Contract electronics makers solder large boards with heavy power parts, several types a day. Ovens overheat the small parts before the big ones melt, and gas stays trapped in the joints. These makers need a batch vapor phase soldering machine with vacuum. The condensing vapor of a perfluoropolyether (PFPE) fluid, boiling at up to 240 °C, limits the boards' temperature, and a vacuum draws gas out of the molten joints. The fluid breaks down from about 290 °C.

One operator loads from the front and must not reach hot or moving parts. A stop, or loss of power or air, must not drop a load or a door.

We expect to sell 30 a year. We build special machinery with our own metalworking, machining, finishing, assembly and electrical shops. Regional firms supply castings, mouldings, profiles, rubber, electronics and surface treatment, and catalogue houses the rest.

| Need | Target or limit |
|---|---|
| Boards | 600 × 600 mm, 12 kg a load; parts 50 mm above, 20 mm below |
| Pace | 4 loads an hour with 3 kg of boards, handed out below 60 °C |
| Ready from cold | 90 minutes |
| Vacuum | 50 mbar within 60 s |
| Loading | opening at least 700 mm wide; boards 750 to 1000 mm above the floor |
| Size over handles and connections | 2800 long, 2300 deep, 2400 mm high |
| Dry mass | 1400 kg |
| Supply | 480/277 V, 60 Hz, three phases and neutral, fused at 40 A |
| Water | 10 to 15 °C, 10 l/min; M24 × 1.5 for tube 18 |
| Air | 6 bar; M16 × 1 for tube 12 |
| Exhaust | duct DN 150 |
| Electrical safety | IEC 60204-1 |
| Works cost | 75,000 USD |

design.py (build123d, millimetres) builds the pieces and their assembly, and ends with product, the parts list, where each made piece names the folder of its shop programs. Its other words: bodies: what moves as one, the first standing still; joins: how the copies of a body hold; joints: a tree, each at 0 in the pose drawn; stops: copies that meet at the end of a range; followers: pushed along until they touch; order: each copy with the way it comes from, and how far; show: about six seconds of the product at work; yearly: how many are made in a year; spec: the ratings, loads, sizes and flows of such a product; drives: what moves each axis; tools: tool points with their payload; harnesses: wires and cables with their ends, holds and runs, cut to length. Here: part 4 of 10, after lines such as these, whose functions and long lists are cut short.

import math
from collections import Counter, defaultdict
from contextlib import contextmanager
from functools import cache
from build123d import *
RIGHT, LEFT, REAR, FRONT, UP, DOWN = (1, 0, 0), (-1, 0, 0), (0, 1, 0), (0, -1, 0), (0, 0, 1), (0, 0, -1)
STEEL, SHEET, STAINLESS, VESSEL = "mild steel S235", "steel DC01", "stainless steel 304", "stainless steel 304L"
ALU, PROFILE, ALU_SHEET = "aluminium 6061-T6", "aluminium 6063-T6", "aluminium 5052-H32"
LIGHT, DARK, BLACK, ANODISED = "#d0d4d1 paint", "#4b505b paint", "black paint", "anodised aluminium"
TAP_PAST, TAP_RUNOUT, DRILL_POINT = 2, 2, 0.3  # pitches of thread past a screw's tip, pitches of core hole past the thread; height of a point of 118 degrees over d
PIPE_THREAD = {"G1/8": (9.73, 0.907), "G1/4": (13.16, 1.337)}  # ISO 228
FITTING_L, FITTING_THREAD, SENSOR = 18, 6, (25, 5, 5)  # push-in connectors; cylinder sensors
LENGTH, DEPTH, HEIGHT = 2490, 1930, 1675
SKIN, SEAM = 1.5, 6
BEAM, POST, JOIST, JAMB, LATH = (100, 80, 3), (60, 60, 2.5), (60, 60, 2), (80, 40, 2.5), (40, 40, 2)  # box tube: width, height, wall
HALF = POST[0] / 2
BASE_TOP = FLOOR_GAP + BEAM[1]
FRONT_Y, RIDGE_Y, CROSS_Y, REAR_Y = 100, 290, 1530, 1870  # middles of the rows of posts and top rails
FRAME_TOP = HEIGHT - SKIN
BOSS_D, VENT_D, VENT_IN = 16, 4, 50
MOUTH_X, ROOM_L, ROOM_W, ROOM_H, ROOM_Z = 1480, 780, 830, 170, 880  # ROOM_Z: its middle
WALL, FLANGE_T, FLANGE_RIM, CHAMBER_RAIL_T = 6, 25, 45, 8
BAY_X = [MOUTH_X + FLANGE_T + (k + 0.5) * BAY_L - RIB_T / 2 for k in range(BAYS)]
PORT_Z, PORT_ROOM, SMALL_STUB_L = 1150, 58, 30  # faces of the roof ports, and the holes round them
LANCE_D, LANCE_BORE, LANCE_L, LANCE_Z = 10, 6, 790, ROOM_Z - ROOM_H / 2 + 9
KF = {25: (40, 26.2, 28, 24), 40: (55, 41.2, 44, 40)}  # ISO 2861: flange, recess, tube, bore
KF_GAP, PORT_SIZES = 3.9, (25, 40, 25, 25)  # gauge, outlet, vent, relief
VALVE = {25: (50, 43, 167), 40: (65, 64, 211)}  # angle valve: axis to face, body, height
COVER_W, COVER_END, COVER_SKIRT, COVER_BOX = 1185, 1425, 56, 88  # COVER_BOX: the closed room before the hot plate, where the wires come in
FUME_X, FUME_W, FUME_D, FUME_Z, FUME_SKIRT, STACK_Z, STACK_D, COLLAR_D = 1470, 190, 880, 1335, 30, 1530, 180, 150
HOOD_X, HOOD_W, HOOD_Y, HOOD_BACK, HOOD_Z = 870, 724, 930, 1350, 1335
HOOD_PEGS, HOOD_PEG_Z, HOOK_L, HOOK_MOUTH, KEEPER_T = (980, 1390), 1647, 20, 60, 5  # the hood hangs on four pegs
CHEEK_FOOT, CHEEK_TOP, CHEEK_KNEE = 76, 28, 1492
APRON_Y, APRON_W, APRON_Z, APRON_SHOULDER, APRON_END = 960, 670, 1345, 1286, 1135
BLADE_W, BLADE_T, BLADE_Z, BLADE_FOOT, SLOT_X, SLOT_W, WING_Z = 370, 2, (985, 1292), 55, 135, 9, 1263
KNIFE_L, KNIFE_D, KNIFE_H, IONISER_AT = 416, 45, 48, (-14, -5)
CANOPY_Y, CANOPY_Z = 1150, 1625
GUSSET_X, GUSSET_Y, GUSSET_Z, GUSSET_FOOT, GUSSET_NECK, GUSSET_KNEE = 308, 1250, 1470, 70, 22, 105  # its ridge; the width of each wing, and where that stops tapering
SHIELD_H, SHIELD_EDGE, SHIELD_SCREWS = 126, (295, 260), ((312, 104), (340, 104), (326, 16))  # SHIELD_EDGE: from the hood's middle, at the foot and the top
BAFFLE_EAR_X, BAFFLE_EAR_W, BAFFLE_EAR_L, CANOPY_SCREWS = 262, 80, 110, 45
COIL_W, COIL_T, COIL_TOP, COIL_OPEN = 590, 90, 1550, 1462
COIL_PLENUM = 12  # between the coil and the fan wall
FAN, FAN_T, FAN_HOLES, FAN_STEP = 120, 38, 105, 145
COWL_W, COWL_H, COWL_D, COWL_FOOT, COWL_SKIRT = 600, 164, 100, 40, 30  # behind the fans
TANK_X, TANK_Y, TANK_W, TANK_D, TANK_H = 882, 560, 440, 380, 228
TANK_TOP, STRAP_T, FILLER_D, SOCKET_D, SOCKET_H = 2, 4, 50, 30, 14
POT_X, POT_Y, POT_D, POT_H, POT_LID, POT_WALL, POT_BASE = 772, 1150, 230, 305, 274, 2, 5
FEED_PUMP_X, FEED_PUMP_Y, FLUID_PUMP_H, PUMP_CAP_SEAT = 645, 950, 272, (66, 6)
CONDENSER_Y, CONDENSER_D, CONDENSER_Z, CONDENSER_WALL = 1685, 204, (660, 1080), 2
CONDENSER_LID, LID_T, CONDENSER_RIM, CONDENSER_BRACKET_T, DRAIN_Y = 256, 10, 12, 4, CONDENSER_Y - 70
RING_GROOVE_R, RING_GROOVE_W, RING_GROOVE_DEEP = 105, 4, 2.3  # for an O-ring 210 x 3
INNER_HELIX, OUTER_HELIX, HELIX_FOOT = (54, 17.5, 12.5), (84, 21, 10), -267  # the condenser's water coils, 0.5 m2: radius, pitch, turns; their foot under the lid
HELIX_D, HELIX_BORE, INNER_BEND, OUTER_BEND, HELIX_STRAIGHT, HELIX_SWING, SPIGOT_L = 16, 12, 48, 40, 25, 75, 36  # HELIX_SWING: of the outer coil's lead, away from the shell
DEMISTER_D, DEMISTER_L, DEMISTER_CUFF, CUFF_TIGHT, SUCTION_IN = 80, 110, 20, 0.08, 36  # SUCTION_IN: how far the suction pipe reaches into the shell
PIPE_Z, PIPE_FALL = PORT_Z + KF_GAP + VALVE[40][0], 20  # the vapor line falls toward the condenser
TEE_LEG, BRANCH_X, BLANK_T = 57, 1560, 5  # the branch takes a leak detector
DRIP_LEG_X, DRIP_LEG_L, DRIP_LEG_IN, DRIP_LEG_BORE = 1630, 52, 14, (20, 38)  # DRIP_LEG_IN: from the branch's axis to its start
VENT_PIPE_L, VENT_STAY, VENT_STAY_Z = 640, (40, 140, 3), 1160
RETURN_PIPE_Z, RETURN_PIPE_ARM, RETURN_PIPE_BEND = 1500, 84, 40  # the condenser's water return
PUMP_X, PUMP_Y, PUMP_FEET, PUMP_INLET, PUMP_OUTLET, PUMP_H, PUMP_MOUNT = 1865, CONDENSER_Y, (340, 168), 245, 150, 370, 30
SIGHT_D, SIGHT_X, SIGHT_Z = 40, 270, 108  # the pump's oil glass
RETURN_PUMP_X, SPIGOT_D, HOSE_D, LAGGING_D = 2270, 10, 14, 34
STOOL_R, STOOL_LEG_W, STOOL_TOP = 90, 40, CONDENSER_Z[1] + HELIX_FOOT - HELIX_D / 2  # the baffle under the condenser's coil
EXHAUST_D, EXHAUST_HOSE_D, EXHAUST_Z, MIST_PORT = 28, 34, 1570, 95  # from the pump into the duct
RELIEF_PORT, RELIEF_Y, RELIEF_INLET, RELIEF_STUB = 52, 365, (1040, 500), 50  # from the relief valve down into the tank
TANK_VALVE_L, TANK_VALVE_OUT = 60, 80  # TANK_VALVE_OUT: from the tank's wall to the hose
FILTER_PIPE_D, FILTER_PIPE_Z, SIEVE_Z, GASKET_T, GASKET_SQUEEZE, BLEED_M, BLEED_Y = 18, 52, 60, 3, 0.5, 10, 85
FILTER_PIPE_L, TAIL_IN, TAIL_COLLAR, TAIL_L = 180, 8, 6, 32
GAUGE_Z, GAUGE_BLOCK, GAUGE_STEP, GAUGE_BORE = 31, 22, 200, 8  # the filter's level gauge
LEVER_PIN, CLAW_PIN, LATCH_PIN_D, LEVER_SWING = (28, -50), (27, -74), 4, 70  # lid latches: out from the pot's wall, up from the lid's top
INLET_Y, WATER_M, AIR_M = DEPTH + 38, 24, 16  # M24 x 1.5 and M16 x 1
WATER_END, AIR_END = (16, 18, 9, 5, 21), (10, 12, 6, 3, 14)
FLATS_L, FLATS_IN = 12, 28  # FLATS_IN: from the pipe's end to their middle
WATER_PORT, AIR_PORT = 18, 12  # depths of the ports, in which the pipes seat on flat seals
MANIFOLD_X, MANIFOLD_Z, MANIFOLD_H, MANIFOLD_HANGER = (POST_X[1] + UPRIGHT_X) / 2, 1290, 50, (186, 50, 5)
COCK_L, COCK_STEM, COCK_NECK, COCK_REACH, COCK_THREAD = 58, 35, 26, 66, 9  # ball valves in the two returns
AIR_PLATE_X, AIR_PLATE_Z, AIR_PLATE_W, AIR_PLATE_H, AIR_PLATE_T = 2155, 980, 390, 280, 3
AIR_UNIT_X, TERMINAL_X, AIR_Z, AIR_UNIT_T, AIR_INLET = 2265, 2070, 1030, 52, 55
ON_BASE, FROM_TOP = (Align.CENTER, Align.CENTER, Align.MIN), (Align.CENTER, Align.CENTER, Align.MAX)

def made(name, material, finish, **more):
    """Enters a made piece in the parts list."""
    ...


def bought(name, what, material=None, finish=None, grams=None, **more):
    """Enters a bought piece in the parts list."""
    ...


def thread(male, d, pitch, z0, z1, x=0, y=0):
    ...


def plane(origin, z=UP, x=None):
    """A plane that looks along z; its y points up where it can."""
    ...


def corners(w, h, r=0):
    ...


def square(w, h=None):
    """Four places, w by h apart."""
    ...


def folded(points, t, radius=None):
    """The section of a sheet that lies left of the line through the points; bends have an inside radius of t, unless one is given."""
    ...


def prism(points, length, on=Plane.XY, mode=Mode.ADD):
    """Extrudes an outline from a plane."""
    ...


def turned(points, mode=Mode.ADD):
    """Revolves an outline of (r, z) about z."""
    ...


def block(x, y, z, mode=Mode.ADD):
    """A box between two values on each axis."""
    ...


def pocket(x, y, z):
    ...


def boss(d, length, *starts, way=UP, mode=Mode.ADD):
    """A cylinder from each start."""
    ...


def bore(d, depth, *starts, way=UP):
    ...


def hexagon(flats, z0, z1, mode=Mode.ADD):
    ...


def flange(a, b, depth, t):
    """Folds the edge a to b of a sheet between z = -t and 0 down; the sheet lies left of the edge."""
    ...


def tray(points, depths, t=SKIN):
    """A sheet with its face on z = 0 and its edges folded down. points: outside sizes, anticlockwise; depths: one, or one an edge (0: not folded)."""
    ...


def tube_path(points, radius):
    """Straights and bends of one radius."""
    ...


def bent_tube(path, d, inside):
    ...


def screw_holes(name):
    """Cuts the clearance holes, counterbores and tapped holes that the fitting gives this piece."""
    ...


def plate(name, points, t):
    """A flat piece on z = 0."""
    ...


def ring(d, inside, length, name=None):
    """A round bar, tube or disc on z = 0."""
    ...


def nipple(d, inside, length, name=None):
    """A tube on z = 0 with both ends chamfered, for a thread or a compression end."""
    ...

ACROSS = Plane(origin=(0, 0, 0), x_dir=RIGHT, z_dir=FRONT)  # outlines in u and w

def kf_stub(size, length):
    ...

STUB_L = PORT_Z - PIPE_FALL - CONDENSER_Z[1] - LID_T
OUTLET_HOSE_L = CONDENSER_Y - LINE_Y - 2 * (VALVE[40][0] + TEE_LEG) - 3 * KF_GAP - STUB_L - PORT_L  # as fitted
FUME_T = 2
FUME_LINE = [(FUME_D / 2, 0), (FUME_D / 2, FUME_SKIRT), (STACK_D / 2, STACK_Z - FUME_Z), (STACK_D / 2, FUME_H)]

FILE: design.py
EXHAUST_PIPE = tube_path([(FUME_W / 2 + SPIGOT_L, 0, 0), (0, 0, 0), (0, 0, HEIGHT + 30 - EXHAUST_Z)], 3 * EXHAUST_D)


@made("Exhaust stub", ALU_SHEET, BLACK)
def make_exhaust_stub():
    """It leads the pump's exhaust up through the collar into the duct."""
    with BuildPart() as pipe:
        bent_tube(EXHAUST_PIPE, EXHAUST_D, EXHAUST_D - 2 * FUME_T)
    return pipe.part


@made("Fume hood shoulder", ALU_SHEET, BLACK)
def make_fume_hood_shoulder():
    with BuildPart() as shoulder:
        prism(folded(FUME_LINE, FUME_T), FUME_W - 2 * FUME_T, Plane.YZ.offset(FUME_T - FUME_W / 2))
        screw_holes("Fume hood shoulder")
    return shoulder.part


@made("Fume hood top", ALU_SHEET, BLACK)
def make_fume_hood_top():
    with BuildPart() as top:
        prism(corners(FUME_W, STACK_D), FUME_T)
        bore(COLLAR_D - 2 * FUME_T, FUME_T)
    return top.part


@made("Exhaust collar", ALU_SHEET, BLACK)
def make_exhaust_collar():
    return ring(COLLAR_D, COLLAR_D - 2 * FUME_T, 40)  # for duct DN 150


# ---------------- Cooling hood

HOOD_IN = HOOD_W - 2 * SKIN
HOOD_END = HOOD_BACK + COIL_T + SKIN
KNIFE_RANGE = (0, 128)  # at its lowest the holder hangs on its bolts, and the arm passes under the knife


def cheek(name, side):
    """The front edge lies on x = 0, and the cheek runs toward side. The latch draws its two hooks home on their pegs."""
    deep, high = side * (HOOD_END - HOOD_Y), FRAME_TOP - 5 - HOOD_Z
    x0, x1, neck = min(0, deep), max(0, deep), FRAME_TOP - LATH[1] - 2 - HOOD_Z
    with BuildPart() as sheet:
        tray([(x0, 0), (x1, 0), (x1, high), (x0, high)], (0, 0, 0, CHEEK_FOOT) if side > 0 else (0, CHEEK_FOOT, 0, 0))
        taper = [(0, -CHEEK_FOOT), (CHEEK_KNEE - HOOD_Z, -CHEEK_TOP), (neck, -CHEEK_TOP), (neck, 0), (high, 0), (high, -CHEEK_FOOT)]
        prism(taper, 4 * SKIN, Plane.YZ.offset(-2 * SKIN), Mode.SUBTRACT)
        r, peg = BOSS_D / 2, HOOD_PEG_Z - HOOD_Z
        hook = [(-r, peg - r - 1, r), (HOOK_L + HOOK_MOUTH, peg - r - 1, r), (HOOK_L + HOOK_MOUTH, high, 0), (HOOK_L, high, 0), (HOOK_L, peg + r, 4), (-r, peg + r, r)]
        for y in HOOD_PEGS:
            prism([(side * (y - HOOD_Y + u), v, radius) for u, v, radius in hook], SKIN, Plane.XY.offset(-SKIN), Mode.SUBTRACT)
        screw_holes(name)
    return sheet.part


@made("Left cheek", STAINLESS, "stainless")
def make_left_cheek():
    return cheek("Left cheek", -1)


@made("Right cheek", STAINLESS, "stainless")
def make_right_cheek():
    return cheek("Right cheek", 1)


def upright_slots(z0, z1, t):
    """A pair of slots through a sheet that stands on y = 0."""
    for x in (-SLOT_X, SLOT_X):
        prism(corners(SLOT_W, z1 - z0, SLOT_W / 2), t, plane((x, 0, (z0 + z1) / 2), REAR), Mode.SUBTRACT)


@made("Apron", STAINLESS, "stainless")
def make_apron():
    shoulder, end = APRON_SHOULDER - APRON_Z, APRON_END - APRON_Z
    with BuildPart() as apron:
        prism(folded([(HOOD_BACK - APRON_Y, 0), (0, 0), (0, end)], SKIN), HOOD_IN, Plane.YZ.offset(-HOOD_IN / 2))
        for s in (-1, 1):
            edge = [(APRON_W / 2, 0), (APRON_W / 2, shoulder), (BLADE_W / 2, end), (HOOD_IN / 2, end), (HOOD_IN / 2, 0)]
            prism([(s * x, z) for x, z in edge], 3 * SKIN, ACROSS.offset(-3 * SKIN), Mode.SUBTRACT)
        upright_slots(WING_Z - APRON_Z - 4, -10, SKIN)  # the bolts rest in their lower ends
        upright_slots(end + 8, WING_Z - APRON_Z - 14, SKIN)
        screw_holes("Apron")
    return apron.part

@made("Knife holder", STAINLESS, "stainless")
def make_knife_holder():
    with BuildPart() as holder:
        prism(folded([(0, BLADE_Z[1] - BLADE_Z[0]), (0, 0), (-BLADE_FOOT, 0)], BLADE_T), BLADE_W, Plane.YZ.offset(-BLADE_W / 2))
        upright_slots(85, 128, BLADE_T)
        upright_slots(WING_Z - BLADE_Z[0] - KNIFE_RANGE[1] - 4, WING_Z - BLADE_Z[0] + 4, BLADE_T)
        screw_holes("Knife holder")
    return holder.part


@bought("Wing nut", "DIN315 M8")
def make_wing_nut():
    with BuildPart() as nut:
        turned([(0, 0), (8, 0), (6.4, 10.4), (0, 10.4)])
        for s in (-1, 1):
            prism([(s * 5, 3.7), (s * 7.4, 3.7), (s * 20, 15, 3), (s * 18, 20.8, 3), (s * 11, 20.8, 3), (s * 5, 10)], 3.2, ACROSS.offset(-1.6))
        bore(8, 21)
    return nut.part


@bought("Air knife", "air knife 416 long with ioniser bar, 6 bar, 24 V 5 W", "aluminium", "#e2dcc2 paint", 1500, threads=[{"male": False, "d": 13.16, "pitch": 1.337, "from": [KNIFE_L / 2, 0, -14], "to": [KNIFE_L / 2 - 12, 0, -14]}])
def make_air_knife():
    with BuildPart() as knife:
        half = KNIFE_D / 2
        prism([(half, 0), (4 - half, 0), (4 - half, -10), (-half, -10), (-half, -KNIFE_H), (0, -KNIFE_H), (half, -30, 10)], KNIFE_L, Plane.YZ.offset(-KNIFE_L / 2))
        bore(13.16, KNIFE_L - 8, (KNIFE_L / 2, 0, -14), way=LEFT)  # plenum, G1/4
        pocket((20 - KNIFE_L / 2, KNIFE_L / 2 - 20), (-2, -1), (-KNIFE_H, -14))
        screw_holes("Air knife")
    return knife.part


@bought("Knife fitting", "brass push-in connector G1/4 for tube 8", "brass", "brass", 28, threads=[thread(True, 13.16, 1.337, 0, -9)])
def make_knife_fitting():
    with BuildPart() as fitting:
        hexagon(21, 0, 20)
        boss(13.16, 9, way=DOWN)
        boss(20, 12, (0, 0, 20))
        bore(8, 41, (0, 0, -9))
    return fitting.part


@made("Canopy", STAINLESS, "stainless")
def make_canopy():
    return plate("Canopy", corners(HOOD_IN, HOOD_BACK - CANOPY_Y - 2 * SKIN), SKIN)


@made("Hood gusset", STAINLESS, "stainless")
def make_hood_gusset():
    """Folded to a V about z, with a wing along x and one along y."""
    high = CANOPY_Z - GUSSET_Z
    with BuildPart() as gusset:
        prism(folded([(GUSSET_FOOT, 0), (0, 0), (0, GUSSET_FOOT)], SKIN), high)
        for wing in (ACROSS, Plane.YZ.offset(-SKIN)):
            prism([(GUSSET_FOOT, 6), (GUSSET_NECK, GUSSET_KNEE), (GUSSET_NECK, high), (GUSSET_FOOT, high)], SKIN, wing, Mode.SUBTRACT)
    return gusset.part


@made("Coil shield", ALU_SHEET, BLACK)
def make_coil_shield():
    """It lies before the baffle, and keeps the air from passing the coil's end; x counts from the hood's middle."""
    (foot, top), wall = SHIELD_EDGE, HOOD_IN / 2 - 2
    return plate("Coil shield", [(foot, 2), (wall, 2), (wall, SHIELD_H), (top, SHIELD_H, 2)], SKIN)


@made("Coil baffle", STAINLESS, "stainless")
def make_coil_baffle():
    half = [(COIL_W / 2, COIL_OPEN - APRON_Z), (COIL_W / 2, 0), (HOOD_IN / 2, 0), (HOOD_IN / 2, COIL_TOP - APRON_Z)]
    top = CANOPY_Z - APRON_Z
    with BuildPart() as baffle:
        prism(half + [(-x, z) for x, z in half[::-1]], SKIN, Plane.XY.offset(-SKIN))
        for x in (-BAFFLE_EAR_X, BAFFLE_EAR_X):
            block((x - BAFFLE_EAR_W / 2, x + BAFFLE_EAR_W / 2), (COIL_TOP - APRON_Z, top), (-SKIN, 0))
            flange((x + BAFFLE_EAR_W / 2, top), (x - BAFFLE_EAR_W / 2, top), BAFFLE_EAR_L, SKIN)
        screw_holes("Coil baffle")
    return baffle.part


@made("Fan wall", STAINLESS, "stainless")
def make_fan_wall():
    with BuildPart() as wall:
        top = (COIL_TOP - APRON_Z) / 2
        prism(folded([(-top, 0), (top + SKIN, 0), (top + SKIN, 2 * COIL_PLENUM)], SKIN), HOOD_IN, Plane.YZ.offset(-HOOD_IN / 2))  # the coil is pushed up against its lip
        with GridLocations(FAN_STEP, 0, 4, 1):
            Hole(FAN / 2 - 3)
        screw_holes("Fan wall")
    return wall.part


@made("Fan cowl", ALU_SHEET, "aluminium")
def make_fan_cowl():
    """Covers the fans, and turns their cooled air down and forward at 45 degrees, onto the middle of the carrier."""
    half = [(COWL_W / 2 + COWL_FOOT, SKIN - COWL_D), (COWL_W / 2, SKIN - COWL_D), (COWL_W / 2, 0)]
    flat, top, knee = COWL_W / 2 - 2 * SKIN, COWL_H / 2, -COWL_H / 2 - COWL_SKIRT
    with BuildPart() as cowl:
        prism(folded(half + [(-x, z) for x, z in half[::-1]], SKIN), COWL_H, Plane.XZ.offset(-top))
        flange((flat, top), (-flat, top), COWL_D, SKIN)
        prism(folded([(-top, 0), (knee, 0), (knee - COWL_D + 2, 2 - COWL_D)], SKIN), 2 * flat, Plane.YZ.offset(-flat))
        screw_holes("Fan cowl")
    return cowl.part


COIL_SPIGOTS = [(COIL_W / 2 + 28, -22), (COIL_W / 2 + 28, 22)]


@bought("Cooling coil", "finned water coil 590 x 200 in a cassette with drip pan, tube stubs 10, 3 kW, 6 bar", "copper and aluminium", "#4a4d50 steel", 6500)
def make_cooling_coil():
    """With its two screws out it comes down out of the hood, to be washed."""
    high, front = COIL_TOP - APRON_Z, -COIL_T / 2
    with BuildPart() as coil:
        block((-HOOD_IN / 2, HOOD_IN / 2), (front, COIL_T / 2 - COIL_PLENUM), (0, high))
        prism(corners(HOOD_IN, COIL_T), 3)
        pocket((-COIL_W / 2, COIL_W / 2), (-COIL_T, COIL_T), (3, high - 3))
        for s in (-1, 1):
            pocket((s * (COIL_W / 2 + 6), s * (HOOD_IN / 2 - 6)), (front, front + 14), (0, high))  # the cassette's side channels
        with Locations(*[(x, y - COIL_PLENUM / 2) for x, y in ((0, -28), (13, 0), (0, 28))]):
            with GridLocations(26, 0, 22, 1):
                Cylinder(7, high, align=ON_BASE)
        boss(SPIGOT_D, 30, *COIL_SPIGOTS, way=DOWN)
        screw_holes("Cooling coil")
    return coil.part


FAN_UNIT = "axial fan 120 x 38 with brushless motor, 24 V 18 W, 4000 rpm, 300 m3/h"


@bought("Fan frame", FAN_UNIT, "PBT-GF30", "black plastic", 220)
def make_fan_frame():
    with BuildPart() as frame:
        prism(corners(FAN, FAN, 6), FAN_T)
        bore(FAN - 4, FAN_T)
        boss(46, 4, (0, 0, FAN_T - 4))
        with Locations((0, 0, FAN_T - 2)):
            with PolarLocations(FAN / 4, 4):
                Box(FAN / 2 - 1, 5, 4)
        boss(8, 26, (0, 0, FAN_T - 30))
        screw_holes("Fan frame")
    return frame.part


@bought("Fan rotor", FAN_UNIT, "PBT-GF30", "black plastic", 110)
def make_fan_rotor():
    with BuildPart() as rotor:
        boss(46, 29.9, (0, 0, 4))
        with Locations((0, 0, 18)):
            with PolarLocations(36, 5):
                Box(36, 30, 1.5, rotation=(40, 0, 0))
        bore(8.1, 27, (0, 0, 7.9))
    return rotor.part


# ---------------- Vacuum line


def centring_ring(size):
    _, recess, _, inside = KF[size]
    r, web = recess / 2 - 0.1, KF_GAP / 2
    with BuildPart() as seal:
        turned([(inside / 2 - 0.5, -4), (r, -4), (r, -web), (r + 6, -web, 1.5), (r + 6, web, 1.5), (r, web), (r, 4), (inside / 2 - 0.5, 4)])
    return seal.part


@bought("Centring ring", "KF40 seal, stainless ring with FFKM O-ring, to 280 C", "stainless steel 304", "stainless", 11)
def make_centring_ring():
    return centring_ring(40)


@bought("Small centring ring", "KF25 seal, stainless ring with FFKM O-ring, to 280 C", "stainless steel 304", "stainless", 7)
def make_small_centring_ring():
    return centring_ring(25)


def clamp_half(size, side):
    """The half of a KF clamp on that side of y = 0; the one at -y carries the wing nut."""
    rim, neck = KF[size][0] / 2, KF[size][2] / 2 + 1.5
    flank = [(r, 4.97 + 0.268 * (rim - r)) for r in (neck, rim + 1)]
    with BuildPart() as clamp:
        turned([(neck, 8), *flank, *[(r, -z) for r, z in flank[::-1]], (neck, -8), (rim + 7.5, -8), (rim + 7.5, 8)])
        block((rim + 4, rim + 21), (-9, 9), (-8, 8))  # lug
        boss(12, 16, (-rim - 10, 0, -8))  # hinge
        boss(11, 8, (rim + 15, -9, 0), way=FRONT)
        block((rim + 13.5, rim + 16.5), (-23, -13), (-13, 13))  # wing nut
        pocket((-3 * rim, 3 * rim), (0, -side * 3 * rim), (-rim, rim))
    return clamp.part


KF_CLAMP = {size: f"hinged clamp for KF{size} flanges, with wing nut" for size in KF}


@bought("Clamp nut half", KF_CLAMP[40], "aluminium", "aluminium", 40)
def make_clamp_nut_half():
    return clamp_half(40, -1)


@bought("Clamp bolt half", KF_CLAMP[40], "aluminium", "aluminium", 36)
def make_clamp_bolt_half():
    return clamp_half(40, 1)


@bought("Small clamp nut half", KF_CLAMP[25], "aluminium", "aluminium", 33)
def make_small_clamp_nut_half():
    return clamp_half(25, -1)


@bought("Small clamp bolt half", KF_CLAMP[25], "aluminium", "aluminium", 29)
def make_small_clamp_bolt_half():
    return clamp_half(25, 1)


@bought("Elbow", "vacuum elbow KF40, 90 degrees, legs 65", "stainless steel 304", "stainless", 290)
def make_elbow():
    leg = VALVE[40][0]
    with BuildPart() as elbow:
        bent_tube(tube_path([(0, 0, 8), (0, 0, leg), (leg - 8, 0, leg)], 50), *KF[40][2:])
        with Locations(plane((0, 0, 0), DOWN).location, plane((leg, 0, leg), RIGHT).location):
            add(kf_stub(40, 8))
    return elbow.part


@bought("Outlet hose", "corrugated stainless vacuum hose KF40, 300 long", "stainless steel 316", "stainless", 320)
def make_outlet_hose():
    """Takes up the growth of the hot chamber, and the frame's tolerance."""
    cuff, end = 20, OUTLET_HOSE_L
    path = tube_path([(0, 0, cuff), (0, 0, 2 * cuff), (0, -PIPE_FALL, end - 2 * cuff), (0, -PIPE_FALL, end - cuff)], 200)
    crests = [along / path.length for along in range(8, int(path.length) - 8, 10)]
    with BuildPart() as hose:
        bent_tube(path, *KF[40][2:])
        with Locations(plane((0, 0, 0), DOWN).location, plane((0, -PIPE_FALL, end)).location):
            add(kf_stub(40, cuff))
        with Locations(*[plane(path @ crest, path % crest).location for crest in crests]):
            add(ring(52, 42, 5))
    return hose.part


@bought("Weld tee", "butt-weld tee for tube 44 x 2, legs 57", VESSEL, "stainless", 305)
def make_weld_tee():
    with BuildPart() as tee:
        for d, mode in zip(KF[40][2:], (Mode.ADD, Mode.SUBTRACT)):
            boss(d, 2 * TEE_LEG, (0, 0, -TEE_LEG), mode=mode)
            boss(d - 0.2, TEE_LEG, way=RIGHT, mode=mode)
    return tee.part


@made("Branch pipe", VESSEL, "stainless")
def make_branch_pipe():
    return ring(*KF[40][2:], BAY_X[1] - TEE_LEG - BRANCH_X - STUB_L, "Branch pipe")


@made("Drip leg", VESSEL, "stainless")
def make_drip_leg():
    r, inner = KF[25][2] / 2, DRIP_LEG_BORE[0] / 2
    with BuildPart() as leg:
        turned([(inner, 0), (r, 0), (r, DRIP_LEG_L - 6), (r - 6, DRIP_LEG_L), (0, DRIP_LEG_L), (0, DRIP_LEG_BORE[1] + 2 * inner * DRILL_POINT), (inner, DRIP_LEG_BORE[1])])
    return leg.part


@bought("Blank flange", "KF40 blank flange, ISO 2861", VESSEL, "stainless", 60)
def make_blank_flange():
    with BuildPart() as blank:
        add(kf_stub(40, BLANK_T))
        boss(KF[40][2], BLANK_T / 2, (0, 0, -BLANK_T))
    return blank.part


@made("Vent pipe", VESSEL, "stainless")
def make_vent_pipe():
    """It lets the chamber draw its air from the cool rear of the housing."""
    return ring(*KF[25][2:], VENT_PIPE_L)


@made("Vent stay", VESSEL, "stainless")
def make_vent_stay():
    return plate("Vent stay", corners(*VENT_STAY[:2], 6), VENT_STAY[2])


RETURN_PIPE = tube_path([(0, 0, 0), (0, 0, RETURN_PIPE_Z - CONDENSER_Z[1] - SPIGOT_L), (RETURN_PIPE_ARM, 0, RETURN_PIPE_Z - CONDENSER_Z[1] - SPIGOT_L)], RETURN_PIPE_BEND)


@made("Return pipe", VESSEL, "stainless")
def make_return_pipe():
    with BuildPart() as pipe:
        bent_tube(RETURN_PIPE, HELIX_D, HELIX_BORE)
    return pipe.part


def angle_valve(name, size):
    """The seat side's face lies on z = 0, and the side port looks to +x."""
    leg, body, high = VALVE[size]
    with BuildPart() as valve:
        boss(body, high - leg + body / 2, (0, 0, leg - body / 2))
        with Locations(plane((0, 0, 0), DOWN).location, plane((leg, 0, leg), RIGHT).location):
            add(kf_stub(size, leg - 10))
        bore(KF[size][3], leg + body / 2)
        bore(KF[size][3] - 1, leg, (0, 0, leg), way=RIGHT)
        screw_holes(name)
    return valve.part


@bought("Vacuum valve", "angle valve KF40 with air cylinder, spring to shut, FFKM seals, to 250 C", "stainless steel 304", "stainless", 2000)
def make_vacuum_valve():
    return angle_valve("Vacuum valve", 40)


@bought("Vent valve", "angle valve KF25 with air cylinder, spring to shut, FFKM seals, to 250 C", "stainless steel 304", "stainless", 800)
def make_vent_valve():
    return angle_valve("Vent valve", 25)


def flanged_can(size, d, high):
    with BuildPart() as can:
        with Locations(plane((0, 0, 0), DOWN).location):
            add(kf_stub(size, 25))
        turned([(0, 25), (d / 2, 25), (d / 2, high, 4), (0, high)])
    return can.part


@bought("Vacuum gauge", "heated diaphragm gauge KF25, 1100 mbar, 24 V 12 W", "stainless steel 316", "stainless", 600)
def make_vacuum_gauge():
    return flanged_can(25, 60, 125)


@bought("Relief valve", "relief valve KF25, opens at 0.05 bar, FFKM seat, outlet for hose 28", "stainless steel 304", "stainless", 320)
def make_relief_valve():
    with BuildPart() as valve:  # its poppet, shut, parts the two bores
        add(flanged_can(25, 40, 75))
        boss(EXHAUST_D, 50, (0, 0, RELIEF_PORT), way=LEFT)
        bore(EXHAUST_D - 4, 62, (12, 0, RELIEF_PORT), way=LEFT)
        bore(KF[25][3], RELIEF_PORT - EXHAUST_D / 2 - 2)
    return valve.part


@bought("Vent filter", "sintered stainless vent filter and silencer KF25", "stainless steel 316", "stainless", 160)
def make_vent_filter():
    with BuildPart() as candle:
        add(flanged_can(25, 34, 95))
        bore(KF[25][3], 90)
    return candle.part


@bought("Mist filter", "oil mist filter KF40, outlet for hose 28", "aluminium", "aluminium", 700)
def make_mist_filter():
    with BuildPart() as can:
        add(flanged_can(40, 70, 120))
        boss(EXHAUST_D, 65, (0, 0, MIST_PORT), way=REAR)
        bore(EXHAUST_D - 4, 65, (0, 0, MIST_PORT), way=REAR)
        bore(KF[40][3], MIST_PORT + 15)
    return can.part


@bought("Pump bellows", "flexible vacuum connector KF40, 100 long", "stainless steel 304", "stainless", 170)
def make_pump_bellows():
    with BuildPart() as bellows:
        with Locations(plane((0, 0, 0), DOWN).location, plane((0, 0, 100)).location):
            add(kf_stub(40, 50))
        with Locations(*[(0, 0, z) for z in range(22, 78, 6)]):
            add(ring(52, 42, 3))
    return bellows.part


@bought("Vacuum pump", "oil-sealed vane vacuum pump 40 m3/h, KF40, 480 V 1100 W", "cast iron and aluminium", "grey paint", 69400)
def make_vacuum_pump():
    with BuildPart() as pump:
        prism(corners(PUMP_FEET[0] + 50, PUMP_FEET[1] + 40, 10), 12)
        block((-150, 190), (-60, 60), (12, 70))
        prism([(-120, 60, 20), (120, 60, 20), (120, 320, 30), (-120, 320, 30)], 330, Plane.YZ.offset(10))  # oil box
        boss(150, 60, (10, 0, 170), way=LEFT)
        boss(190, 290, (-50, 0, 170), way=LEFT)  # motor
        with Locations(plane((-65, 0, 170), LEFT).location), PolarLocations(95, 24, 7.5):
            Box(24, 16, 190, align=ON_BASE, mode=Mode.SUBTRACT)  # between its fins
        with Locations(plane((-340, 0, 170), LEFT).location), PolarLocations(55, 12):
            Box(50, 9, 8, mode=Mode.SUBTRACT)  # grille of its fan
        with Locations(*[(160, y, z) for y in (-120, 120) for z in range(150, 280, 24)]):
            Box(250, 16, 14, mode=Mode.SUBTRACT)  # between the oil box's ribs
        boss(SIGHT_D, 5, (SIGHT_X, 120, SIGHT_Z), way=REAR)  # sight glass
        boss(22, 8, (60, 120, 95), way=REAR)  # drain plug
        boss(30, 12, (305, 50, 320))  # filler plug
        with Locations(plane((45, 0, 338), REAR).location):
            Torus(17, 5)  # lifting eye
        block((-230, -120), (-50, 50), (250, 310))  # terminal box
        with Locations((PUMP_INLET, 0, PUMP_H), (PUMP_OUTLET, 0, PUMP_H)):
            add(kf_stub(40, PUMP_H - 320))
        bore(9, 12, *square(*PUMP_FEET))
    return pump.part


@bought("Pump mount", "anti-vibration mount 40 x 30, two threaded bushes M8", "rubber NR", "black rubber", 85)
def make_pump_mount():
    return ring(40, 0, PUMP_MOUNT, "Pump mount")


@made("Condenser shell", STAINLESS, "stainless")
def make_condenser_shell():
    return ring(CONDENSER_D, CONDENSER_D - 2 * CONDENSER_WALL, CONDENSER_Z[1] - CONDENSER_Z[0] - CONDENSER_RIM, "Condenser shell")


@made("Condenser bottom", STAINLESS, "stainless")
def make_condenser_bottom():
    return ring(CONDENSER_D, 0, WALL, "Condenser bottom")


@made("Condenser flange", STAINLESS, "stainless")
def make_condenser_flange():
    with BuildPart() as rim:
        inside, top, floor = CONDENSER_D / 2 - CONDENSER_WALL, CONDENSER_RIM, CONDENSER_RIM - RING_GROOVE_DEEP
        r0, r1 = RING_GROOVE_R, RING_GROOVE_R + RING_GROOVE_W
        turned([(inside, 0), (CONDENSER_LID / 2, 0), (CONDENSER_LID / 2, top), (r1, top), (r1, floor), (r0, floor), (r0, top), (inside, top)])
        screw_holes("Condenser flange")
    return rim.part


@bought("Condenser seal", "ORING 210x3", "rubber FKM")
def make_condenser_seal():
    with BuildPart() as seal:
        Torus(RING_GROOVE_R + 1.5, 1.5)
    return seal.part


@made("Condenser lid", STAINLESS, "stainless")
def make_condenser_lid():
    return ring(CONDENSER_LID, KF[40][3], LID_T, "Condenser lid")


def helix_lead(helix, bend, *spots):
    """From over the lid at z = 0, down and by the spots to the first turn of a coil."""
    top = HELIX_FOOT + helix[1] * helix[2]
    return tube_path([(*spots[0], SPIGOT_L), *[(*spot, top) for spot in spots]], bend)


def wound_tube(lead, radius, pitch, turns, lefthand):
    """The lead, and the turns from the foot up to it."""
    top = lead @ 1
    foot = Vector(top.X, top.Y).rotate(Axis.Z, 360 * turns) + Vector(0, 0, HELIX_FOOT)
    path = Rot(Z=math.degrees(math.atan2(foot.Y, foot.X))) * Edge.make_helix(pitch, pitch / 2, radius, (0, 0, HELIX_FOOT), lefthand=lefthand)
    mouth = plane(foot, Vector(UP).cross(foot))
    half_turn = Solid.sweep(Face(Wire.make_circle(HELIX_D / 2, mouth), [Wire.make_circle(HELIX_BORE / 2, mouth)]), path, is_frenet=True)
    add([Pos(Z=k * pitch / 2) * Rot(Z=180 * k) * half_turn for k in range(round(2 * turns))])
    bent_tube(lead, HELIX_D, HELIX_BORE)


SWING_RUN, SWING_WAY = OUTER_BEND * math.tan(math.radians(HELIX_SWING / 2)) + HELIX_STRAIGHT, Vector(LEFT).rotate(Axis.Z, HELIX_SWING)
SWING_AT = (-SWING_RUN, OUTER_HELIX[0])
OUTER_LEAD = helix_lead(OUTER_HELIX, OUTER_BEND, tuple(Vector(SWING_AT) + SWING_WAY * (SWING_RUN + OUTER_BEND))[:2], SWING_AT, (0, OUTER_HELIX[0]))
INNER_LEAD = helix_lead(INNER_HELIX, INNER_BEND, (-INNER_HELIX[0], HELIX_STRAIGHT + INNER_BEND), (-INNER_HELIX[0], 0))
FOOT_PIVOT = Vector(HELIX_STRAIGHT, OUTER_HELIX[0] - OUTER_BEND)  # the outer coil's foot bends round it onto a tangent of the inner coil
INNER_TURNED = math.degrees(math.atan2(FOOT_PIVOT.Y, FOOT_PIVOT.X) - math.acos((INNER_HELIX[0] - OUTER_BEND) / FOOT_PIVOT.length))
INNER_FOOT = Vector(INNER_HELIX[0], 0).rotate(Axis.Z, INNER_TURNED)


@made("Condenser coil", STAINLESS, "stainless")
def make_condenser_coil():
    with BuildPart() as coil:
        wound_tube(OUTER_LEAD, *OUTER_HELIX, lefthand=False)
        corner = HELIX_STRAIGHT + OUTER_BEND * math.tan(math.radians(90 - INNER_TURNED) / 2)
        foot = (0, OUTER_HELIX[0]), (corner, OUTER_HELIX[0]), (INNER_FOOT.X, INNER_FOOT.Y)
        bent_tube(tube_path([(*spot, HELIX_FOOT) for spot in foot], OUTER_BEND), HELIX_D, HELIX_BORE)
    return coil.part


@made("Inner coil", STAINLESS, "stainless")
def make_inner_coil():
    """The water runs down it, and up the condenser coil, to whose foot it is butt-welded."""
    with BuildPart() as coil:
        wound_tube(INNER_LEAD, *INNER_HELIX, lefthand=True)
    return coil.part


@made("Condenser baffle", STAINLESS, "stainless")
def make_condenser_baffle():
    """It shuts the middle of the coil, so that the vapor must pass between the turns. Its legs stand on the bottom and carry the coil."""
    t, high = CONDENSER_WALL, STOOL_TOP - CONDENSER_Z[0]
    reach = STOOL_R + 3 * t
    with BuildPart() as baffle:
        prism(folded([(reach, -high), (reach, 0), (-reach, 0), (-reach, -high)], t), STOOL_LEG_W, Plane.YZ.offset(-STOOL_LEG_W / 2))
        boss(2 * STOOL_R, t, way=DOWN)
    return baffle.part


@bought("Demister", "demister candle 80 x 110 of knitted stainless mesh, washable, with a spring cuff for tube 44", STAINLESS, "stainless", 150)
def make_demister():
    with BuildPart() as candle:
        boss(DEMISTER_D, DEMISTER_L)
        bore(KF[40][2] - CUFF_TIGHT, DEMISTER_CUFF)
        bore(KF[40][3], DEMISTER_L - 10)
    return candle.part


@made("Condenser bracket", STAINLESS, "stainless")
def make_condenser_bracket():
    leg = CONDENSER_Y - CROSS_Y - HALF - math.sqrt((CONDENSER_D / 2) ** 2 - 46**2)
    with BuildPart() as bracket:
        prism(folded([(-50, leg), (-50, 0), (50, 0), (50, leg)], CONDENSER_BRACKET_T), 120, Plane.XY.offset(-60))
        screw_holes("Condenser bracket")
    return bracket.part


@made("Spigot", STAINLESS, "stainless")
def make_spigot():
    return nipple(SPIGOT_D, LANCE_BORE, SPIGOT_L)


# ---------------- Tank, filter, pumps and hoses

TANK_LINE = [(-TANK_D / 2, TANK_H), (-TANK_D / 2, 0), (TANK_D / 2, 0), (TANK_D / 2, TANK_H)]


@made("Tank trough", STAINLESS, "stainless")
def make_tank_trough():
    with BuildPart() as trough:
        prism(folded(TANK_LINE, SKIN), TANK_W, Plane.YZ.offset(-TANK_W / 2))
        screw_holes("Tank trough")
    return trough.part


@made("Tank end", STAINLESS, "stainless")
def make_tank_end():
    return plate("Tank end", folded(TANK_LINE, SKIN)[len(TANK_LINE):], SKIN)


@made("Tank top", STAINLESS, BLACK)
def make_tank_top():
    return plate("Tank top", corners(TANK_W, TANK_D), TANK_TOP)


@made("Tank strap", STAINLESS, "stainless")
def make_tank_strap():
    return plate("Tank strap", corners(TANK_W + 60, 40, 4), STRAP_T)


@bought("Filler cap", "vented rubber filler plug 50", "rubber FKM", "black rubber", 90)
def make_filler_cap():
    with BuildPart() as cap:
        turned([(0, -12), (FILLER_D / 2 - 1, -12), (FILLER_D / 2 + 0.3, -6), (FILLER_D / 2 + 0.3, 0), (32, 0), (32, 16, 3), (0, 16)])
    return cap.part


@made("Tank socket", STAINLESS, "stainless")
def make_tank_socket():
    return ring(SOCKET_D, 0, SOCKET_H, "Tank socket")


@bought("Level probe", "capacitive level switch M16, probe 200, 24 V", "stainless steel 316", "stainless", 210, threads=[thread(True, 16, 2, 0, -12)])
def make_level_probe():
    with BuildPart() as probe:
        turned([(0, -200), (4, -200), (4, -12), (8, -12), (8, 0), (10, 0), (10, 40), (0, 40)])
        hexagon(24, 0, 10)
    return probe.part


@made("Filter base", STAINLESS, "stainless")
def make_filter_base():
    return plate("Filter base", [(-180, -255, 8), (170, -255, 8), (170, 150, 8), (-180, 150, 8)], POT_BASE)


@made("Filter shell", STAINLESS, "stainless")
def make_filter_shell():
    return ring(POT_D, POT_D - 2 * POT_WALL, POT_H, "Filter shell")


@made("Filter sieve", STAINLESS, "stainless")
def make_filter_sieve():
    with BuildPart() as sieve:  # carries the granulate
        with BuildSketch():
            Circle(POT_D / 2 - POT_WALL)
            with GridLocations(72, 12, 2, 13):
                Rectangle(64, 2, mode=Mode.SUBTRACT)
        extrude(amount=SKIN)
    return sieve.part


@bought("Filter charge", "filter granulate in a stainless mesh bag, 6 litres", "ceramic", "grey", 4200)
def make_filter_charge():
    return ring(POT_D - 2 * POT_WALL - 1, 0, 160)


@made("Filter gasket", "rubber FKM", "black rubber")
def make_filter_gasket():
    return ring(POT_D + 12, POT_D - 16, GASKET_T)


@made("Filter lid", STAINLESS, "stainless")
def make_filter_lid():
    return ring(POT_LID, FILTER_PIPE_D, POT_BASE, "Filter lid")


@bought("Bleed valve", "stainless bleed valve M10 x 1 with screw cap", "stainless steel 316", "stainless", 30, threads=[thread(True, BLEED_M, 1, 0, -FITTING_THREAD)])
def make_bleed_valve():
    with BuildPart() as valve:
        boss(BLEED_M, FITTING_THREAD, way=DOWN)
        hexagon(14, 0, 8)
        turned([(0, 8), (4, 8), (4, 26), (7, 26, 1), (7, 40, 2), (0, 40)])
        bore(3, 30, (0, 0, -FITTING_THREAD))
    return valve.part


FILTER_PIPE = tube_path([(0, 0, -25), (0, 0, FILTER_PIPE_Z), (FILTER_PIPE_L, 0, FILTER_PIPE_Z)], 2 * FILTER_PIPE_D)


@made("Filter pipe", STAINLESS, "stainless")
def make_filter_pipe():
    with BuildPart() as pipe:
        bent_tube(FILTER_PIPE, FILTER_PIPE_D, HOSE_D)
    return pipe.part


@made("Hose tail", STAINLESS, "stainless")
def make_hose_tail():
    plug, collar, r = (HOSE_D - 0.1) / 2, FILTER_PIPE_D / 2, SPIGOT_D / 2
    with BuildPart() as tail:
        turned([(LANCE_BORE / 2, -TAIL_IN), (plug, -TAIL_IN), (plug, 0), (collar, 0), (collar, TAIL_COLLAR), (r, TAIL_COLLAR), (r, TAIL_L - 1), (r - 1, TAIL_L), (LANCE_BORE / 2, TAIL_L)])
    return tail.part


# A latch's pieces have z = 0 on the lid, and x outward from the pot's wall. Shut, the claw's pull passes 4 inside the lever's pin.
LID_LATCH = "stainless over-centre toggle latch with claw and orange grip, 150 long, weld-on"
LID_LIP = (POT_LID - POT_D) / 2


def latch_pin(at, length, mode=Mode.ADD):
    boss(LATCH_PIN_D + 0.1 * (mode == Mode.SUBTRACT), length, (at[0], -length / 2, at[1]), way=REAR, mode=mode)


@bought("Lid latch", LID_LATCH, "stainless steel 304", "stainless", 60)
def make_lid_latch():
    x, z = LEVER_PIN
    with BuildPart() as base:
        block((0, 3), (-13, 13), (-85, -35))
        prism([(0, -85), (LID_LIP, -85), (LID_LIP, z - 5), (x + 5, z - 5, 4), (x + 5, z + 5, 4), (0, z + 5)], 10, ACROSS.offset(-5))
        latch_pin(LEVER_PIN, 16)
    return base.part


@bought("Lid latch lever", LID_LATCH, "stainless steel 304", "#e0602a plastic", 55)
def make_lid_latch_lever():
    x, z = LEVER_PIN
    with BuildPart() as lever:
        prism([(LID_LIP, -90), (x + 6, -90), (x + 6, z + 6, 5), (LID_LIP, z + 6, 5)], 16, ACROSS.offset(-8))
        pocket((0, 2 * x), (-5.1, 5.1), (z - 12, 0))
        prism(corners(12, 22, 5), 60, plane((x, 0, -145)))  # grip
        latch_pin(LEVER_PIN, 16, Mode.SUBTRACT)
        latch_pin(CLAW_PIN, 22)
    return lever.part


@bought("Lid latch claw", LID_LATCH, "stainless steel 304", "stainless", 37)
def make_lid_latch_claw():
    x, z = CLAW_PIN
    with BuildPart() as claw:
        prism([(x - 4, z - 4, 3), (x + 4, z - 4, 3), (x + 4, 7, 5), (LID_LIP - 9, 7, 2), (LID_LIP - 9, 0, 2), (LID_LIP - 2, 0), (x - 4, 2)], 22, ACROSS.offset(-11))
        pocket((0, 2 * x), (-8.1, 8.1), (z - 4, LEVER_PIN[1] + 16))
        latch_pin(CLAW_PIN, 22, Mode.SUBTRACT)
    return claw.part


@bought("Level gauge", "level gauge 220 with float switch, 24 V, weld-on", "stainless steel 304", "stainless", 380)
def make_level_gauge():
    with BuildPart() as gauge:
        for z in (0, GAUGE_STEP):
            prism(corners(GAUGE_BLOCK, GAUGE_BLOCK), 42, plane((0, 0, z), RIGHT))
        boss(16, GAUGE_STEP, (30, 0, 0))
        bore(GAUGE_BORE + 2, GAUGE_STEP + 12, (30, 0, -6))
        bore(GAUGE_BORE, 30, (0, 0, 0), (0, 0, GAUGE_STEP), way=RIGHT)
    return gauge.part


GEAR_PUMP, PUMP_SPIGOT_Z = "magnet-coupled gear pump, stainless, 2 l/min, with bypass relief valve set to 4 bar, 24 V 60 W", (35, 85)


@bought("Fluid pump", GEAR_PUMP, "stainless steel 316", "#2c2c2e paint", 2400)
def make_fluid_pump():
    with BuildPart() as pump:
        prism(corners(84, 84, 8), 6)
        turned([(0, 6), (32, 6), (32, 110), (35, 110), (35, 215), (37, 215), (37, FLUID_PUMP_H), (0, FLUID_PUMP_H)])
        boss(SPIGOT_D, 60, (0, 0, PUMP_SPIGOT_Z[0]), way=FRONT)
        boss(SPIGOT_D, 60, (0, 0, PUMP_SPIGOT_Z[1]), way=RIGHT)
        boss(18, 44, (0, 0, sum(PUMP_SPIGOT_Z) / 2), way=REAR)  # cap of the relief valve
        bore(*PUMP_CAP_SEAT, (0, 0, FLUID_PUMP_H), way=DOWN)
        screw_holes("Fluid pump")
    return pump.part


@bought("Pump cap", GEAR_PUMP, "PA6", "#8e2f2c plastic", 25)
def make_pump_cap():
    with BuildPart() as cap:
        boss(72, 6)
        boss(PUMP_CAP_SEAT[0] + 0.08, PUMP_CAP_SEAT[1] - 1, way=DOWN)  # pressed into the motor's can
    return cap.part


@made("Pump plate", STAINLESS, "stainless")
def make_pump_plate():
    return plate("Pump plate", corners(100, PUMP_FEET[1] + 40, 6), POT_BASE)


MANIFOLD_Y = CROSS_Y + HALF + MANIFOLD_HANGER[2] + 45
MANIFOLD_PORTS = (-46, 46)


@bought("Water manifold", "water manifold, two circuits, with inlet solenoid valve and flow switch 24 V, ports M24 x 1.5 with flat seals", "brass", "brass", 2600,
        threads=[{"male": False, "d": WATER_M, "pitch": 1.5, "from": [x, 45, 0], "to": [x, 45 - WATER_PORT, 0]} for x in MANIFOLD_PORTS])
def make_water_manifold():
    with BuildPart() as manifold:
        block((-66, 66), (-45, 20), (-MANIFOLD_H / 2, MANIFOLD_H / 2))
        boss(SPIGOT_D, 110, (MANIFOLD_PORTS[0], 0, -55))
        for x in MANIFOLD_PORTS:
            boss(WATER_M + 8, 25, (x, 20, 0), way=REAR)
            bore(WATER_M, WATER_PORT, (x, 45, 0), way=FRONT)
            bore(7, 110, (x, 0, -55))
            bore(15, 50, (x, -5, 0), way=REAR)
        screw_holes("Water manifold")
    return manifold.part


@made("Manifold hanger", STEEL, LIGHT)
def make_manifold_hanger():
    return plate("Manifold hanger", corners(*MANIFOLD_HANGER[:2], 4), MANIFOLD_HANGER[2])


WATER_COCK = "brass ball valve G1/4 with tube stub 10 and extended wing handle"


@bought("Water valve", WATER_COCK, "brass", "nickel", 150, threads=[thread(True, *PIPE_THREAD["G1/4"], 0, -COCK_THREAD)])
def make_water_valve():
    with BuildPart() as valve:
        hexagon(22, 0, COCK_L)
        boss(PIPE_THREAD["G1/4"][0], COCK_THREAD, way=DOWN)
        boss(SPIGOT_D, COCK_L + 30)
        boss(16, COCK_NECK, (0, 0, COCK_STEM), way=RIGHT)
        bore(8.1, 15, (COCK_NECK, 0, COCK_STEM), way=LEFT)
        bore(7, COCK_THREAD + COCK_L + 30, (0, 0, -COCK_THREAD))
    return valve.part


@bought("Water valve handle", WATER_COCK, "aluminium", "#b5372a paint", 40)
def make_water_valve_handle():
    high = COCK_REACH - COCK_NECK
    with BuildPart() as handle:  # z = 0 on the valve's neck; the wings lie along the flow when it is open
        turned([(0, -14.9), (4, -14.9), (4, 0.1), (10, 0.1), (12, high, 3), (0, high)])
        prism([(-10, high - 22), (10, high - 22), (27, high - 14, 4), (27, high, 4), (-27, high, 4), (-27, high - 14, 4)], 7, Plane.YZ.offset(-3.5))
    return handle.part


WATER_PIPE_L, AIR_PIPE_L = INLET_Y - MANIFOLD_Y - 45 + WATER_PORT, INLET_Y - CROSS_Y - HALF - AIR_PLATE_T - AIR_UNIT_T + AIR_PORT


def inlet_pipe(d, length, inside, tube, stop_deep, cone, flats):
    """The site's tube stands on a shoulder behind the cone; a spanner on the flats holds the pipe while its nut is worked."""
    r = (tube + 0.1) / 2
    with BuildPart() as pipe:
        add(nipple(d, inside, length))
        turned([(0, length - stop_deep), (r, length - stop_deep), (r, length - cone), (r + cone * math.tan(math.radians(12)), length), (0, length)], Mode.SUBTRACT)
        with Locations(*[(s * (flats + d) / 2, 0, length - FLATS_IN) for s in (-1, 1)]):
            Box(d, d, FLATS_L, mode=Mode.SUBTRACT)
    return pipe.part

@bought("Union nut", "compression nut M24 x 1.5 with captive olive, for copper tube 18", "brass", "brass", 45, threads=[thread(False, WATER_M, 1.5, -10, 1)])
def make_union_nut():
    with BuildPart() as nut:  # z = 0 on the pipe's end
        hexagon(27, -10, 9)
        bore(WATER_M, 11, (0, 0, -10))
        bore(WATER_END[1] + 0.1, 9)
    return nut.part


@made("Water pipe", STAINLESS, "stainless", threads=[thread(True, WATER_M, 1.5, 0, WATER_PORT + 3), thread(True, WATER_M, 1.5, WATER_PIPE_L - 18, WATER_PIPE_L)])
def make_water_pipe():
    return inlet_pipe(WATER_M, WATER_PIPE_L, *WATER_END)


@made("Air pipe", STAINLESS, "stainless", threads=[thread(True, AIR_M, 1, 0, AIR_PORT + 3), thread(True, AIR_M, 1, AIR_PIPE_L - 14, AIR_PIPE_L)])
def make_air_pipe():
    return inlet_pipe(AIR_M, AIR_PIPE_L, *AIR_END)


@made("Air plate", "galvanised steel DX51D", "zinc steel")
def make_air_plate():
    return plate("Air plate", corners(AIR_PLATE_W, AIR_PLATE_H, 6), AIR_PLATE_T)


@bought("Air unit", "filter regulator with gauge and dump valve 24 V 2 W, 10 bar, inlet M16 x 1 with flat seal, outlet for tube 10", "aluminium and plastic", "aluminium", 1100,
        threads=[thread(False, AIR_M, 1, AIR_UNIT_T, AIR_UNIT_T - AIR_PORT, -AIR_INLET)])
def make_air_unit():
    with BuildPart() as regulator:
        middle = AIR_UNIT_T / 2
        prism(corners(150, 56, 4), AIR_UNIT_T)
        boss(44, 95, (0, -28, middle), way=FRONT)  # bowl
        boss(36, 55, (0, 28, middle), way=REAR)  # knob
        boss(40, 22, (0, 0, AIR_UNIT_T))  # gauge
        block((40, 66), (28, 70), (middle - 11, middle + 11))  # solenoid
        bore(AIR_M, AIR_PORT, (-AIR_INLET, 0, AIR_UNIT_T), way=DOWN)
        bore(10.2, FITTING_L, (75, 0, middle), way=LEFT)
        screw_holes("Air unit")
    return regulator.part


VALVE_PORTS = [(18 * (k - 3.5), -50, z) for k in range(8) for z in (10, 24)]


@bought("Valve terminal", "terminal of 6 two-coil solenoid valves 5/3, spring-centred, centre exhausted, and 2 double ones 3/2, normally closed, 24 V 10 W, supply for tube 10, outlets for tube 4 to 8", "aluminium and plastic", "grey plastic", 1200)
def make_valve_terminal():
    with BuildPart() as terminal:
        prism(corners(180, 100, 3), 32)
        with Locations((0, 0, 32)):
            with GridLocations(18, 0, 8, 1):
                Box(16, 96, 30, align=ON_BASE)
        bore(8, 16, *VALVE_PORTS, way=REAR)
        bore(10.2, FITTING_L, (-90, 0, AIR_UNIT_T / 2), way=RIGHT)
        screw_holes("Valve terminal")
    return terminal.part


@bought("Drain valve", "stainless ball valve with compression end for tube 10", "stainless steel 316", "stainless", 170)
def make_drain_valve():
    with BuildPart() as valve:
        hexagon(22, 0, 60)
        boss(8, 22, (0, 0, 34), way=REAR)
        block((-6, 45), (22, 25), (28, 40))  # lever, shut
        bore(SPIGOT_D, 20)
        bore(8, 18, (0, 0, 60), way=DOWN)
    return valve.part


@bought("Tank valve", "stainless shut-off ball valve with compression end and tube stub 10", "stainless steel 316", "stainless", 180)
def make_tank_valve():
    with BuildPart() as valve:
        hexagon(22, 0, TANK_VALVE_L)
        boss(SPIGOT_D, TANK_VALVE_L + 24)
        boss(8, 22, (0, 0, 34), way=REAR)
        block((-6, 6), (22, 25), (28, 79))  # lever, open
        bore(SPIGOT_D, 20)
        bore(7, TANK_VALVE_L + 24)
    return valve.part


# Each hose's way, from the place where it starts on its spigot
POT_Z, CONDENSER_X, COIL_Y = BASE_TOP + POT_BASE, BAY_X[1], HOOD_BACK + COIL_T / 2
LID_Z, TANK_BACK, LOW_Z, HIGH_Z = POT_Z + POT_H + GASKET_T - GASKET_SQUEEZE, TANK_Y + TANK_D / 2, POT_Z + PUMP_SPIGOT_Z[0], POT_Z + PUMP_SPIGOT_Z[1]
LANCE_X, DRAIN_Z = MOUTH_X + ROOM_L + 60, CONDENSER_Z[0] - SPIGOT_L - 25
MIST_X, MIST_Z = PUMP_X + PUMP_OUTLET, BASE_TOP + PUMP_MOUNT + PUMP_H + KF_GAP + MIST_PORT
RELIEF_Z, TANK_LID, TANK_FRONT = PORT_Z + KF_GAP + RELIEF_PORT, BASE_TOP + STRAP_T + TANK_H + TANK_TOP, TANK_Y - TANK_D / 2
WATER_X, COIL_X = [MANIFOLD_X + x for x in MANIFOLD_PORTS], HOOD_X + COIL_SPIGOTS[0][0]
WATER_LANE_Y = COVER_END + 40  # clear of the bulkhead as it lifts
LID_SPIGOTS = [(CONDENSER_X + end.X, CONDENSER_Y + end.Y) for end in (OUTER_LEAD @ 0, (INNER_LEAD @ 0).rotate(Axis.Z, INNER_TURNED))]
RETURN_WAY = tuple((Vector(WATER_X[1], MANIFOLD_Y) - Vector(LID_SPIGOTS[0])).normalized())
